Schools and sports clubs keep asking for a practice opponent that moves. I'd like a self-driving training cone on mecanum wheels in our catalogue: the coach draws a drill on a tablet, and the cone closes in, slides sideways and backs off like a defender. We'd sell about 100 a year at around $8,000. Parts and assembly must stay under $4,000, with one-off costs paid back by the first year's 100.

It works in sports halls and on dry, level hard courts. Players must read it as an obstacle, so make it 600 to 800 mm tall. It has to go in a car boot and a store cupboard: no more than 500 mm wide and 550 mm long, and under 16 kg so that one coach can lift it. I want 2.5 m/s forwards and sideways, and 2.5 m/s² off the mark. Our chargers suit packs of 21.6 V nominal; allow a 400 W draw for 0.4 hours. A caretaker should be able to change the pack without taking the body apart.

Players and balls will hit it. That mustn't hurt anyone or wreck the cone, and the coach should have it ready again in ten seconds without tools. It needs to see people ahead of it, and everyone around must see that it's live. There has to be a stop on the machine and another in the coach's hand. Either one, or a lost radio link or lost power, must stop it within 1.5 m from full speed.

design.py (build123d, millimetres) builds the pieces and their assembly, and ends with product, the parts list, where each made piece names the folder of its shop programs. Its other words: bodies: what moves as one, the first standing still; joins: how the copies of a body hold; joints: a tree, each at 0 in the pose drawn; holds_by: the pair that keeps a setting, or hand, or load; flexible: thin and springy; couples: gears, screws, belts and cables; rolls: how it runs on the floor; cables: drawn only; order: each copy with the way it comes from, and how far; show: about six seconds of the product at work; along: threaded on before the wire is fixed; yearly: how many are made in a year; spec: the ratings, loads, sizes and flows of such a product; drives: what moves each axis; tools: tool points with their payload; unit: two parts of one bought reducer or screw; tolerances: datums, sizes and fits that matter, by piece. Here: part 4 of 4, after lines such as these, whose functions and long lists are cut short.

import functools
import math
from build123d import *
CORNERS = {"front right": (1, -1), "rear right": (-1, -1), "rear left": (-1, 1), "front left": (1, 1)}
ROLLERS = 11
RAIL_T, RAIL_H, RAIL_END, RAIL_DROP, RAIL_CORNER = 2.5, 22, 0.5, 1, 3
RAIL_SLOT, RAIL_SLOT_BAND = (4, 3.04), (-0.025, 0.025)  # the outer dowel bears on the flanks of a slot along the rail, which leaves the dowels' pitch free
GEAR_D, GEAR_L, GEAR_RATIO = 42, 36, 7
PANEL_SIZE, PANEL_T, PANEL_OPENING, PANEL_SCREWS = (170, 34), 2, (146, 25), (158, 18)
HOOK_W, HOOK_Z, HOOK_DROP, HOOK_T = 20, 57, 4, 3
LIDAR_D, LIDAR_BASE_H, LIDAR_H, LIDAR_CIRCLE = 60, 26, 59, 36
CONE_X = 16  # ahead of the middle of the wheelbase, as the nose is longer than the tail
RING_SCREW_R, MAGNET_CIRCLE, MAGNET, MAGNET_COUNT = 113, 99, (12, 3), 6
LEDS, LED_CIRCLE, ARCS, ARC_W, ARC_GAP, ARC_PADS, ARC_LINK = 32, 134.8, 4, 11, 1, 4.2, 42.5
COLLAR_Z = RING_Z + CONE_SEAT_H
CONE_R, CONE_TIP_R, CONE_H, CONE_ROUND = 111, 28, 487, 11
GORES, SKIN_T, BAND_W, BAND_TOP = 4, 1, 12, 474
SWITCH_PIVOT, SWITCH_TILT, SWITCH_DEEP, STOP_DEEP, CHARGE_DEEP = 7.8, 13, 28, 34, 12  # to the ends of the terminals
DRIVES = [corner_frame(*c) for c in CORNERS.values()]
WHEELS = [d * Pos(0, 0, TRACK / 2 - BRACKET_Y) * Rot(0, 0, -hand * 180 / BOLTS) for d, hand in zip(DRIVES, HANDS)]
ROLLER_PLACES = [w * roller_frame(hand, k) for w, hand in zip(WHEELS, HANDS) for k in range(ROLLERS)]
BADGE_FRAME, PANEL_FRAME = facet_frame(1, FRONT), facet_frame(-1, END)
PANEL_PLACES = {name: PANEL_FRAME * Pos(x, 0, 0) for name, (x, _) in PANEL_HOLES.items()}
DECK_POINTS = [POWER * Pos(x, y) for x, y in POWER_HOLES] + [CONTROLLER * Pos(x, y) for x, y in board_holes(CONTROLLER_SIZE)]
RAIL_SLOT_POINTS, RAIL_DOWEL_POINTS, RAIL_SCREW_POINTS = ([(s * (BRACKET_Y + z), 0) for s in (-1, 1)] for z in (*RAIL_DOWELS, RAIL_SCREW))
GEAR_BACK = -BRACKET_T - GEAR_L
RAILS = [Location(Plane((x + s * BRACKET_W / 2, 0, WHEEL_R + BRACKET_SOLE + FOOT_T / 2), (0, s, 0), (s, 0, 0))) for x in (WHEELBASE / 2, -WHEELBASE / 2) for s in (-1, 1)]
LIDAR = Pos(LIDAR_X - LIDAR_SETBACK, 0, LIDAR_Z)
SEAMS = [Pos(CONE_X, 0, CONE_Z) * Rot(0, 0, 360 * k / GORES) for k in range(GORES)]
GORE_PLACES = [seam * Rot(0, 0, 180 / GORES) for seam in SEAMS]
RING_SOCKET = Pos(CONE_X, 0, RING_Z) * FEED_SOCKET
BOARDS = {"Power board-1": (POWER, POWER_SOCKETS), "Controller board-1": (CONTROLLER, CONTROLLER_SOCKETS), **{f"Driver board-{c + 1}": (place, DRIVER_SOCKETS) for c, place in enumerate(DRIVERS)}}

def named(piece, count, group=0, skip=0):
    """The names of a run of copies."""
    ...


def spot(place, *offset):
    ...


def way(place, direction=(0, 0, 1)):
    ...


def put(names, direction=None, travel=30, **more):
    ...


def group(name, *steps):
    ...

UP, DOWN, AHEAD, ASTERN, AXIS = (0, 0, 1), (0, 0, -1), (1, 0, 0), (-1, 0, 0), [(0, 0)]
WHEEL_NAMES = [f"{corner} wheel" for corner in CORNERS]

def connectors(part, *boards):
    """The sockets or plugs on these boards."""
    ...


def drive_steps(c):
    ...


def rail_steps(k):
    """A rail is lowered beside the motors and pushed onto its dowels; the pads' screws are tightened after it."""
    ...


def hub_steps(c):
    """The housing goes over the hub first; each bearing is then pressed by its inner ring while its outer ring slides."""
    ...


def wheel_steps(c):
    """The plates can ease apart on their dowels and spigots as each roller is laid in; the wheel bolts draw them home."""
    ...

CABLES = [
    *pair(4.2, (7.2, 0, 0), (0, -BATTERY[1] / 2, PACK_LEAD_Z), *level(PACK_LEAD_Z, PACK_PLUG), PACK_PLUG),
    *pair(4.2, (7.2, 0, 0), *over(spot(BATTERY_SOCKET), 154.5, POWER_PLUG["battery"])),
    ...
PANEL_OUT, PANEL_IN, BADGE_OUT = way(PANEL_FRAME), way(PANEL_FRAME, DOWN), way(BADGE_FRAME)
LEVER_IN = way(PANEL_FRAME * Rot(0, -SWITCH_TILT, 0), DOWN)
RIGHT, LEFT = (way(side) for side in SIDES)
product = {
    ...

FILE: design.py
    "joints": [
        *[{"name": wheel, "type": "hinge", "on": "chassis", "moves": wheel, "at": spot(place), "axis": [0, 1, 0]} for wheel, place in zip(WHEEL_NAMES, WHEELS)],
        *[{"name": f"{corner} rotor", "type": "hinge", "on": "chassis", "moves": f"{corner} rotor", "at": spot(place, 0, 0, GEAR_BACK), "axis": [0, 1, 0]} for corner, place in zip(CORNERS, DRIVES)],
        *[{"name": f"roller {n + 1}", "type": "hinge", "on": WHEEL_NAMES[n // ROLLERS], "moves": f"roller {n + 1}", "at": spot(place), "axis": way(place)} for n, place in enumerate(ROLLER_PLACES)],
        {"name": "scanner", "type": "hinge", "on": "chassis", "moves": "scanner", "at": spot(LIDAR, 0, 0, LIDAR_BASE_H), "axis": [0, 0, 1]},
        {"name": "stop button", "type": "slide", "on": "chassis", "moves": "stop button", "at": spot(PANEL_PLACES["stop"]), "axis": PANEL_IN, "range": [0, 4]},
        {"name": "main switch", "type": "hinge", "on": "chassis", "moves": "main switch", "at": spot(PANEL_PLACES["switch"], 0, 0, SWITCH_PIVOT - PANEL_T),
         "axis": way(PANEL_FRAME, (0, 1, 0)), "range": [0, 2 * SWITCH_TILT], "holds_by": ["Main switch lever-1", "Main switch body-1"]},
    ],
    "couples": [{"follows": f"{corner} rotor", "drive": f"{corner} wheel", "ratio": GEAR_RATIO, "between": [f"Motor rotor-{c + 1}", f"Gearbox carrier-{c + 1}"], "unit": True} for c, corner in enumerate(CORNERS)],
    # The motor gives 0.32 N m at 3000 rpm; through 7:1 that is 429 rpm, or 3.4 m/s. The drivers cap the speed at 2.5 m/s and hold the current to these torques; 3 m/s2 takes 1 N m a wheel.
    "drives": [
        *[{"joint": wheel, "by": [f"Motor stator-{c + 1}", f"Motor rotor-{c + 1}"], "rated": 1.2, "peak": 3, "speed": 1885} for c, wheel in enumerate(WHEEL_NAMES)],
        {"joint": "scanner", "by": ["Lidar base-1", "Lidar head-1"], "rated": 0.005, "peak": 0.01, "speed": 3600},
    ],
    "tools": [{"on": "Ring carrier-1", "at": [CONE_X, 0, COLLAR_Z], "payload_kg": 0.7}],
    "rolls": {"along": [1, 0, 0], "wheels": [[wheel, *named("Roller tread", ROLLERS, c)] for c, wheel in enumerate(WHEEL_NAMES)]},
    "cables": CABLES,
    # Screws in wheels, hubs, drives, rails and posts go in with medium threadlocker. Each lead is laid when its plug goes in.
    # The light ring is wired on the bench; its plug passes the lid's grommet and the plate.
    # In service the pack is lifted out of the hatch by its tab; with the ring unplugged and the posts' belly screws and the pods' screws out, shell, plate and ring come off as one.
    "order": [
        put("Tray-1"), put(named("Driver standoff", 16), DOWN, 8), put(named("Press nut M3", 2, 1), LEFT, 5), put(named("Press nut M3", 2, 4), DOWN, 5), put(named("Press nut M4", 4, 1), UP, 5),
        put("Side grommet-1", RIGHT, 8), put("Side grommet-2", LEFT, 8),
        *[step for c in range(4) for step in drive_steps(c)],
        *[step for k in range(len(RAILS)) for step in rail_steps(k)],
        *[step for c in range(4) for step in hub_steps(c)],
        put(["Tail gasket-1", *named("Nose gasket", 2), *named("Thermal pad", 4), *named("Cable clip", 2)], UP, 10),
        *[group(board.lower(), put(board), put(connectors("socket", board), UP, 6)) for board in BOARDS],
        *[put(f"@{board.lower()}", UP, 70) for board in named("Driver board", 4)], put(named("Board screw", 16), UP, 10), put(connectors("plug", *named("Driver board", 4)), UP, 12),
        put("Brake resistor-1", UP, 20), put(named("Resistor screw", 2), UP, 24),
        group("cradle", put("Battery cradle-1"), put(named("Insert M4", 4, 2), DOWN, 10), put(named("Insert M4", 4, 3), UP, 10), put("Battery pad-1", DOWN, 60), put("Battery socket-1", DOWN, 20),
              *[put([f"Buffer {part}-{n}" for part in ("stud", "rubber", "nut")], UP, 12) for n in range(1, 5)]),
        put("@cradle", UP, 120), put(named("Belly screw M4", 4, 2), DOWN, 12), put(["Battery-1", "Battery pull-1"], DOWN, 60), put(named("Battery strap", 2), in_place="threaded"),
        group("deck", put("Deck-1"), put(named("Deck standoff", len(DECK_POINTS)) + named("Computer standoff", 4), DOWN, 10), put("@power board-1", UP, 10), put("@controller board-1", UP, 10),
              put(["Computer board-1", "Computer sockets-1"], UP, 10), put(named("Board screw", len(DECK_POINTS), skip=16) + named("Computer screw", 4), UP, 20)),
        put("@deck", UP, 60), put(named("Deck washer", 4), UP, 5), put(named("Deck screw", 4), UP, 10), put([*connectors("plug", "Power board-1", "Controller board-1"), "Header plug-1"], UP, 18),
        put(named("Plate post", 4), UP, 20), put(named("Belly screw M5", 4), DOWN, 15),
        group("lidar", put("Lidar bracket-1"), put(named("Press nut M4", 4), UP, 5), put(named("Press nut M3", 2), ASTERN, 5), put(["Lidar base-1", "Lidar window-1", "Lidar head-1"], UP, 10),
              put("Lidar foot-1", DOWN, 10), put(named("Lidar screw", 3), DOWN, 18)),
        put("@lidar", UP, 120), put(named("Lidar bracket screw", 4), DOWN, 10), put("Lidar plug-1", AHEAD, 12),
        group("shroud", put("Lidar shroud-1"), put(named("Insert M3", 4, 1), ASTERN, 8)),
        group("nose", put("Nose-1"), put(named("Insert M4", 4, 1), DOWN, 10), put("Badge-1", way(BADGE_FRAME, DOWN), 8),
              put(named("Badge screw", 4), BADGE_OUT, 8), put("@shroud", AHEAD, 20), put(named("Shroud screw", 4), ASTERN, 12)),
        group("tail", put("Tail-1"), put(named("Insert M3", 4), PANEL_OUT, 10), put(named("Insert M4", 4), DOWN, 10)),
        put("@nose", UP, 140), put("@tail", UP, 140), put(named("Belly screw M4", 8), DOWN, 12), put(named("Front screw", 2), AHEAD, 16),
        group("rear panel", put("Rear panel-1"), put(["Stop button body-1", "Stop button head-1"], PANEL_OUT, 12), put("Stop button nut-1", PANEL_IN, 10), put("Stop button contacts-1", PANEL_IN, 10),
              put(["Main switch body-1", "Main switch lever-1"], path=[[12.5 * v for v in PANEL_IN], [20 * v for v in LEVER_IN]]), put("Main switch nut-1", PANEL_OUT, 32), put("Charge socket-1", PANEL_IN, 14), put("Charge socket nut-1", PANEL_OUT, 12)),
        put("@rear panel", PANEL_OUT, 40), put(named("Panel screw", 4), PANEL_OUT, 10),
        put("Stop receiver-1", RIGHT, 10), put(named("Panel screw", 2, 2), RIGHT, 10),
        group("lid", put("Shell-1"), put(named("Press nut M3", 2, 2), LEFT, 5), put(named("Press nut M3", 2, 3), RIGHT, 5), put(named("Lid grommet", 5), UP, 8)), put("@lid", UP, 30),
        put("Side pod-1", path=[[0, 0, HOOK_DROP + 0.3], [0, -30, 0]]), put(named("Pod screw", 2), RIGHT, 12),
        group("left pod", put("Side pod-2"), put("Antenna-1", RIGHT, 65)), put("@left pod", path=[[0, 0, HOOK_DROP + 0.3], [0, 30, 0]]), put(named("Pod screw", 2, 1), LEFT, 12),
        *[step for c in range(4) for step in wheel_steps(c)],
        group("plate", put("Top plate-1"), put(named("Insert M3", 4, 2), UP, 8)), put("@plate", UP, 10), put(named("Plate screw", 4), UP, 22),
        *[group(f"arc {k + 1}", put(f"LED board-{k + 1}"), put(named("Green LED", LEDS // ARCS, k), UP, 6)) for k in range(ARCS)],
        group("ring", put("Ring carrier-1"), put("Seat ring-1", UP, 5), *[put(f"@arc {k + 1}", UP, 15) for k in range(ARCS)], put("Ring socket-1", DOWN, 8)),
        put("@ring", UP, 10), put("Ring diffuser-1", UP, 15), put(named("Ring screw", 4), UP, 14), put("Ring plug-1", way(RING_SOCKET), 10),
        group("cover", put("Cone skin-1"), *[put(f"Cone skin-{k + 1}", way(GORE_PLACES[k], AHEAD), 20) for k in range(1, GORES)],
              *[put(f"Seam tape-{k + 1}", way(seam, AHEAD), 10) for k, seam in enumerate(SEAMS)], put("Cone cap-1", UP, 10)),
        group("cone", put("Cone collar-1"), put(named("Magnet", MAGNET_COUNT), DOWN, 12), put("Cone core-1", UP, 20), put("@cover", UP, CONE_H)), put("@cone", UP, 20),
        put("Battery plug-1", DOWN, 20), put("Battery hatch-1", DOWN, 10), put(named("Hatch screw", 4), DOWN, 10),
    ],
    "show": [
        {"light": True, "move": {"scanner": 360}, "seconds": 0.5},
        {"move": {"roll": 500, "scanner": 1260}, "seconds": 1.4},
        {"move": {"roll": -350, "scanner": 2340}, "seconds": 1.7},
        {"move": {"roll": 200, "scanner": 3060}, "seconds": 1.2},
        {"move": {"roll": 0, "scanner": 3600}, "seconds": 0.9},
    ],
    "tolerances": {"Axle rail": {"features": [{"at": [x + RAIL_SLOT[0] / 2, y, RAIL_T / 2], "size": list(RAIL_SLOT_BAND)} for x, y in RAIL_SLOT_POINTS]}},  # the slots' width
    "spec": {"grams": 12000, "size": [None, 428, 689], "volts": 21.6, "watts": 400, "run_hours": 0.4},
}
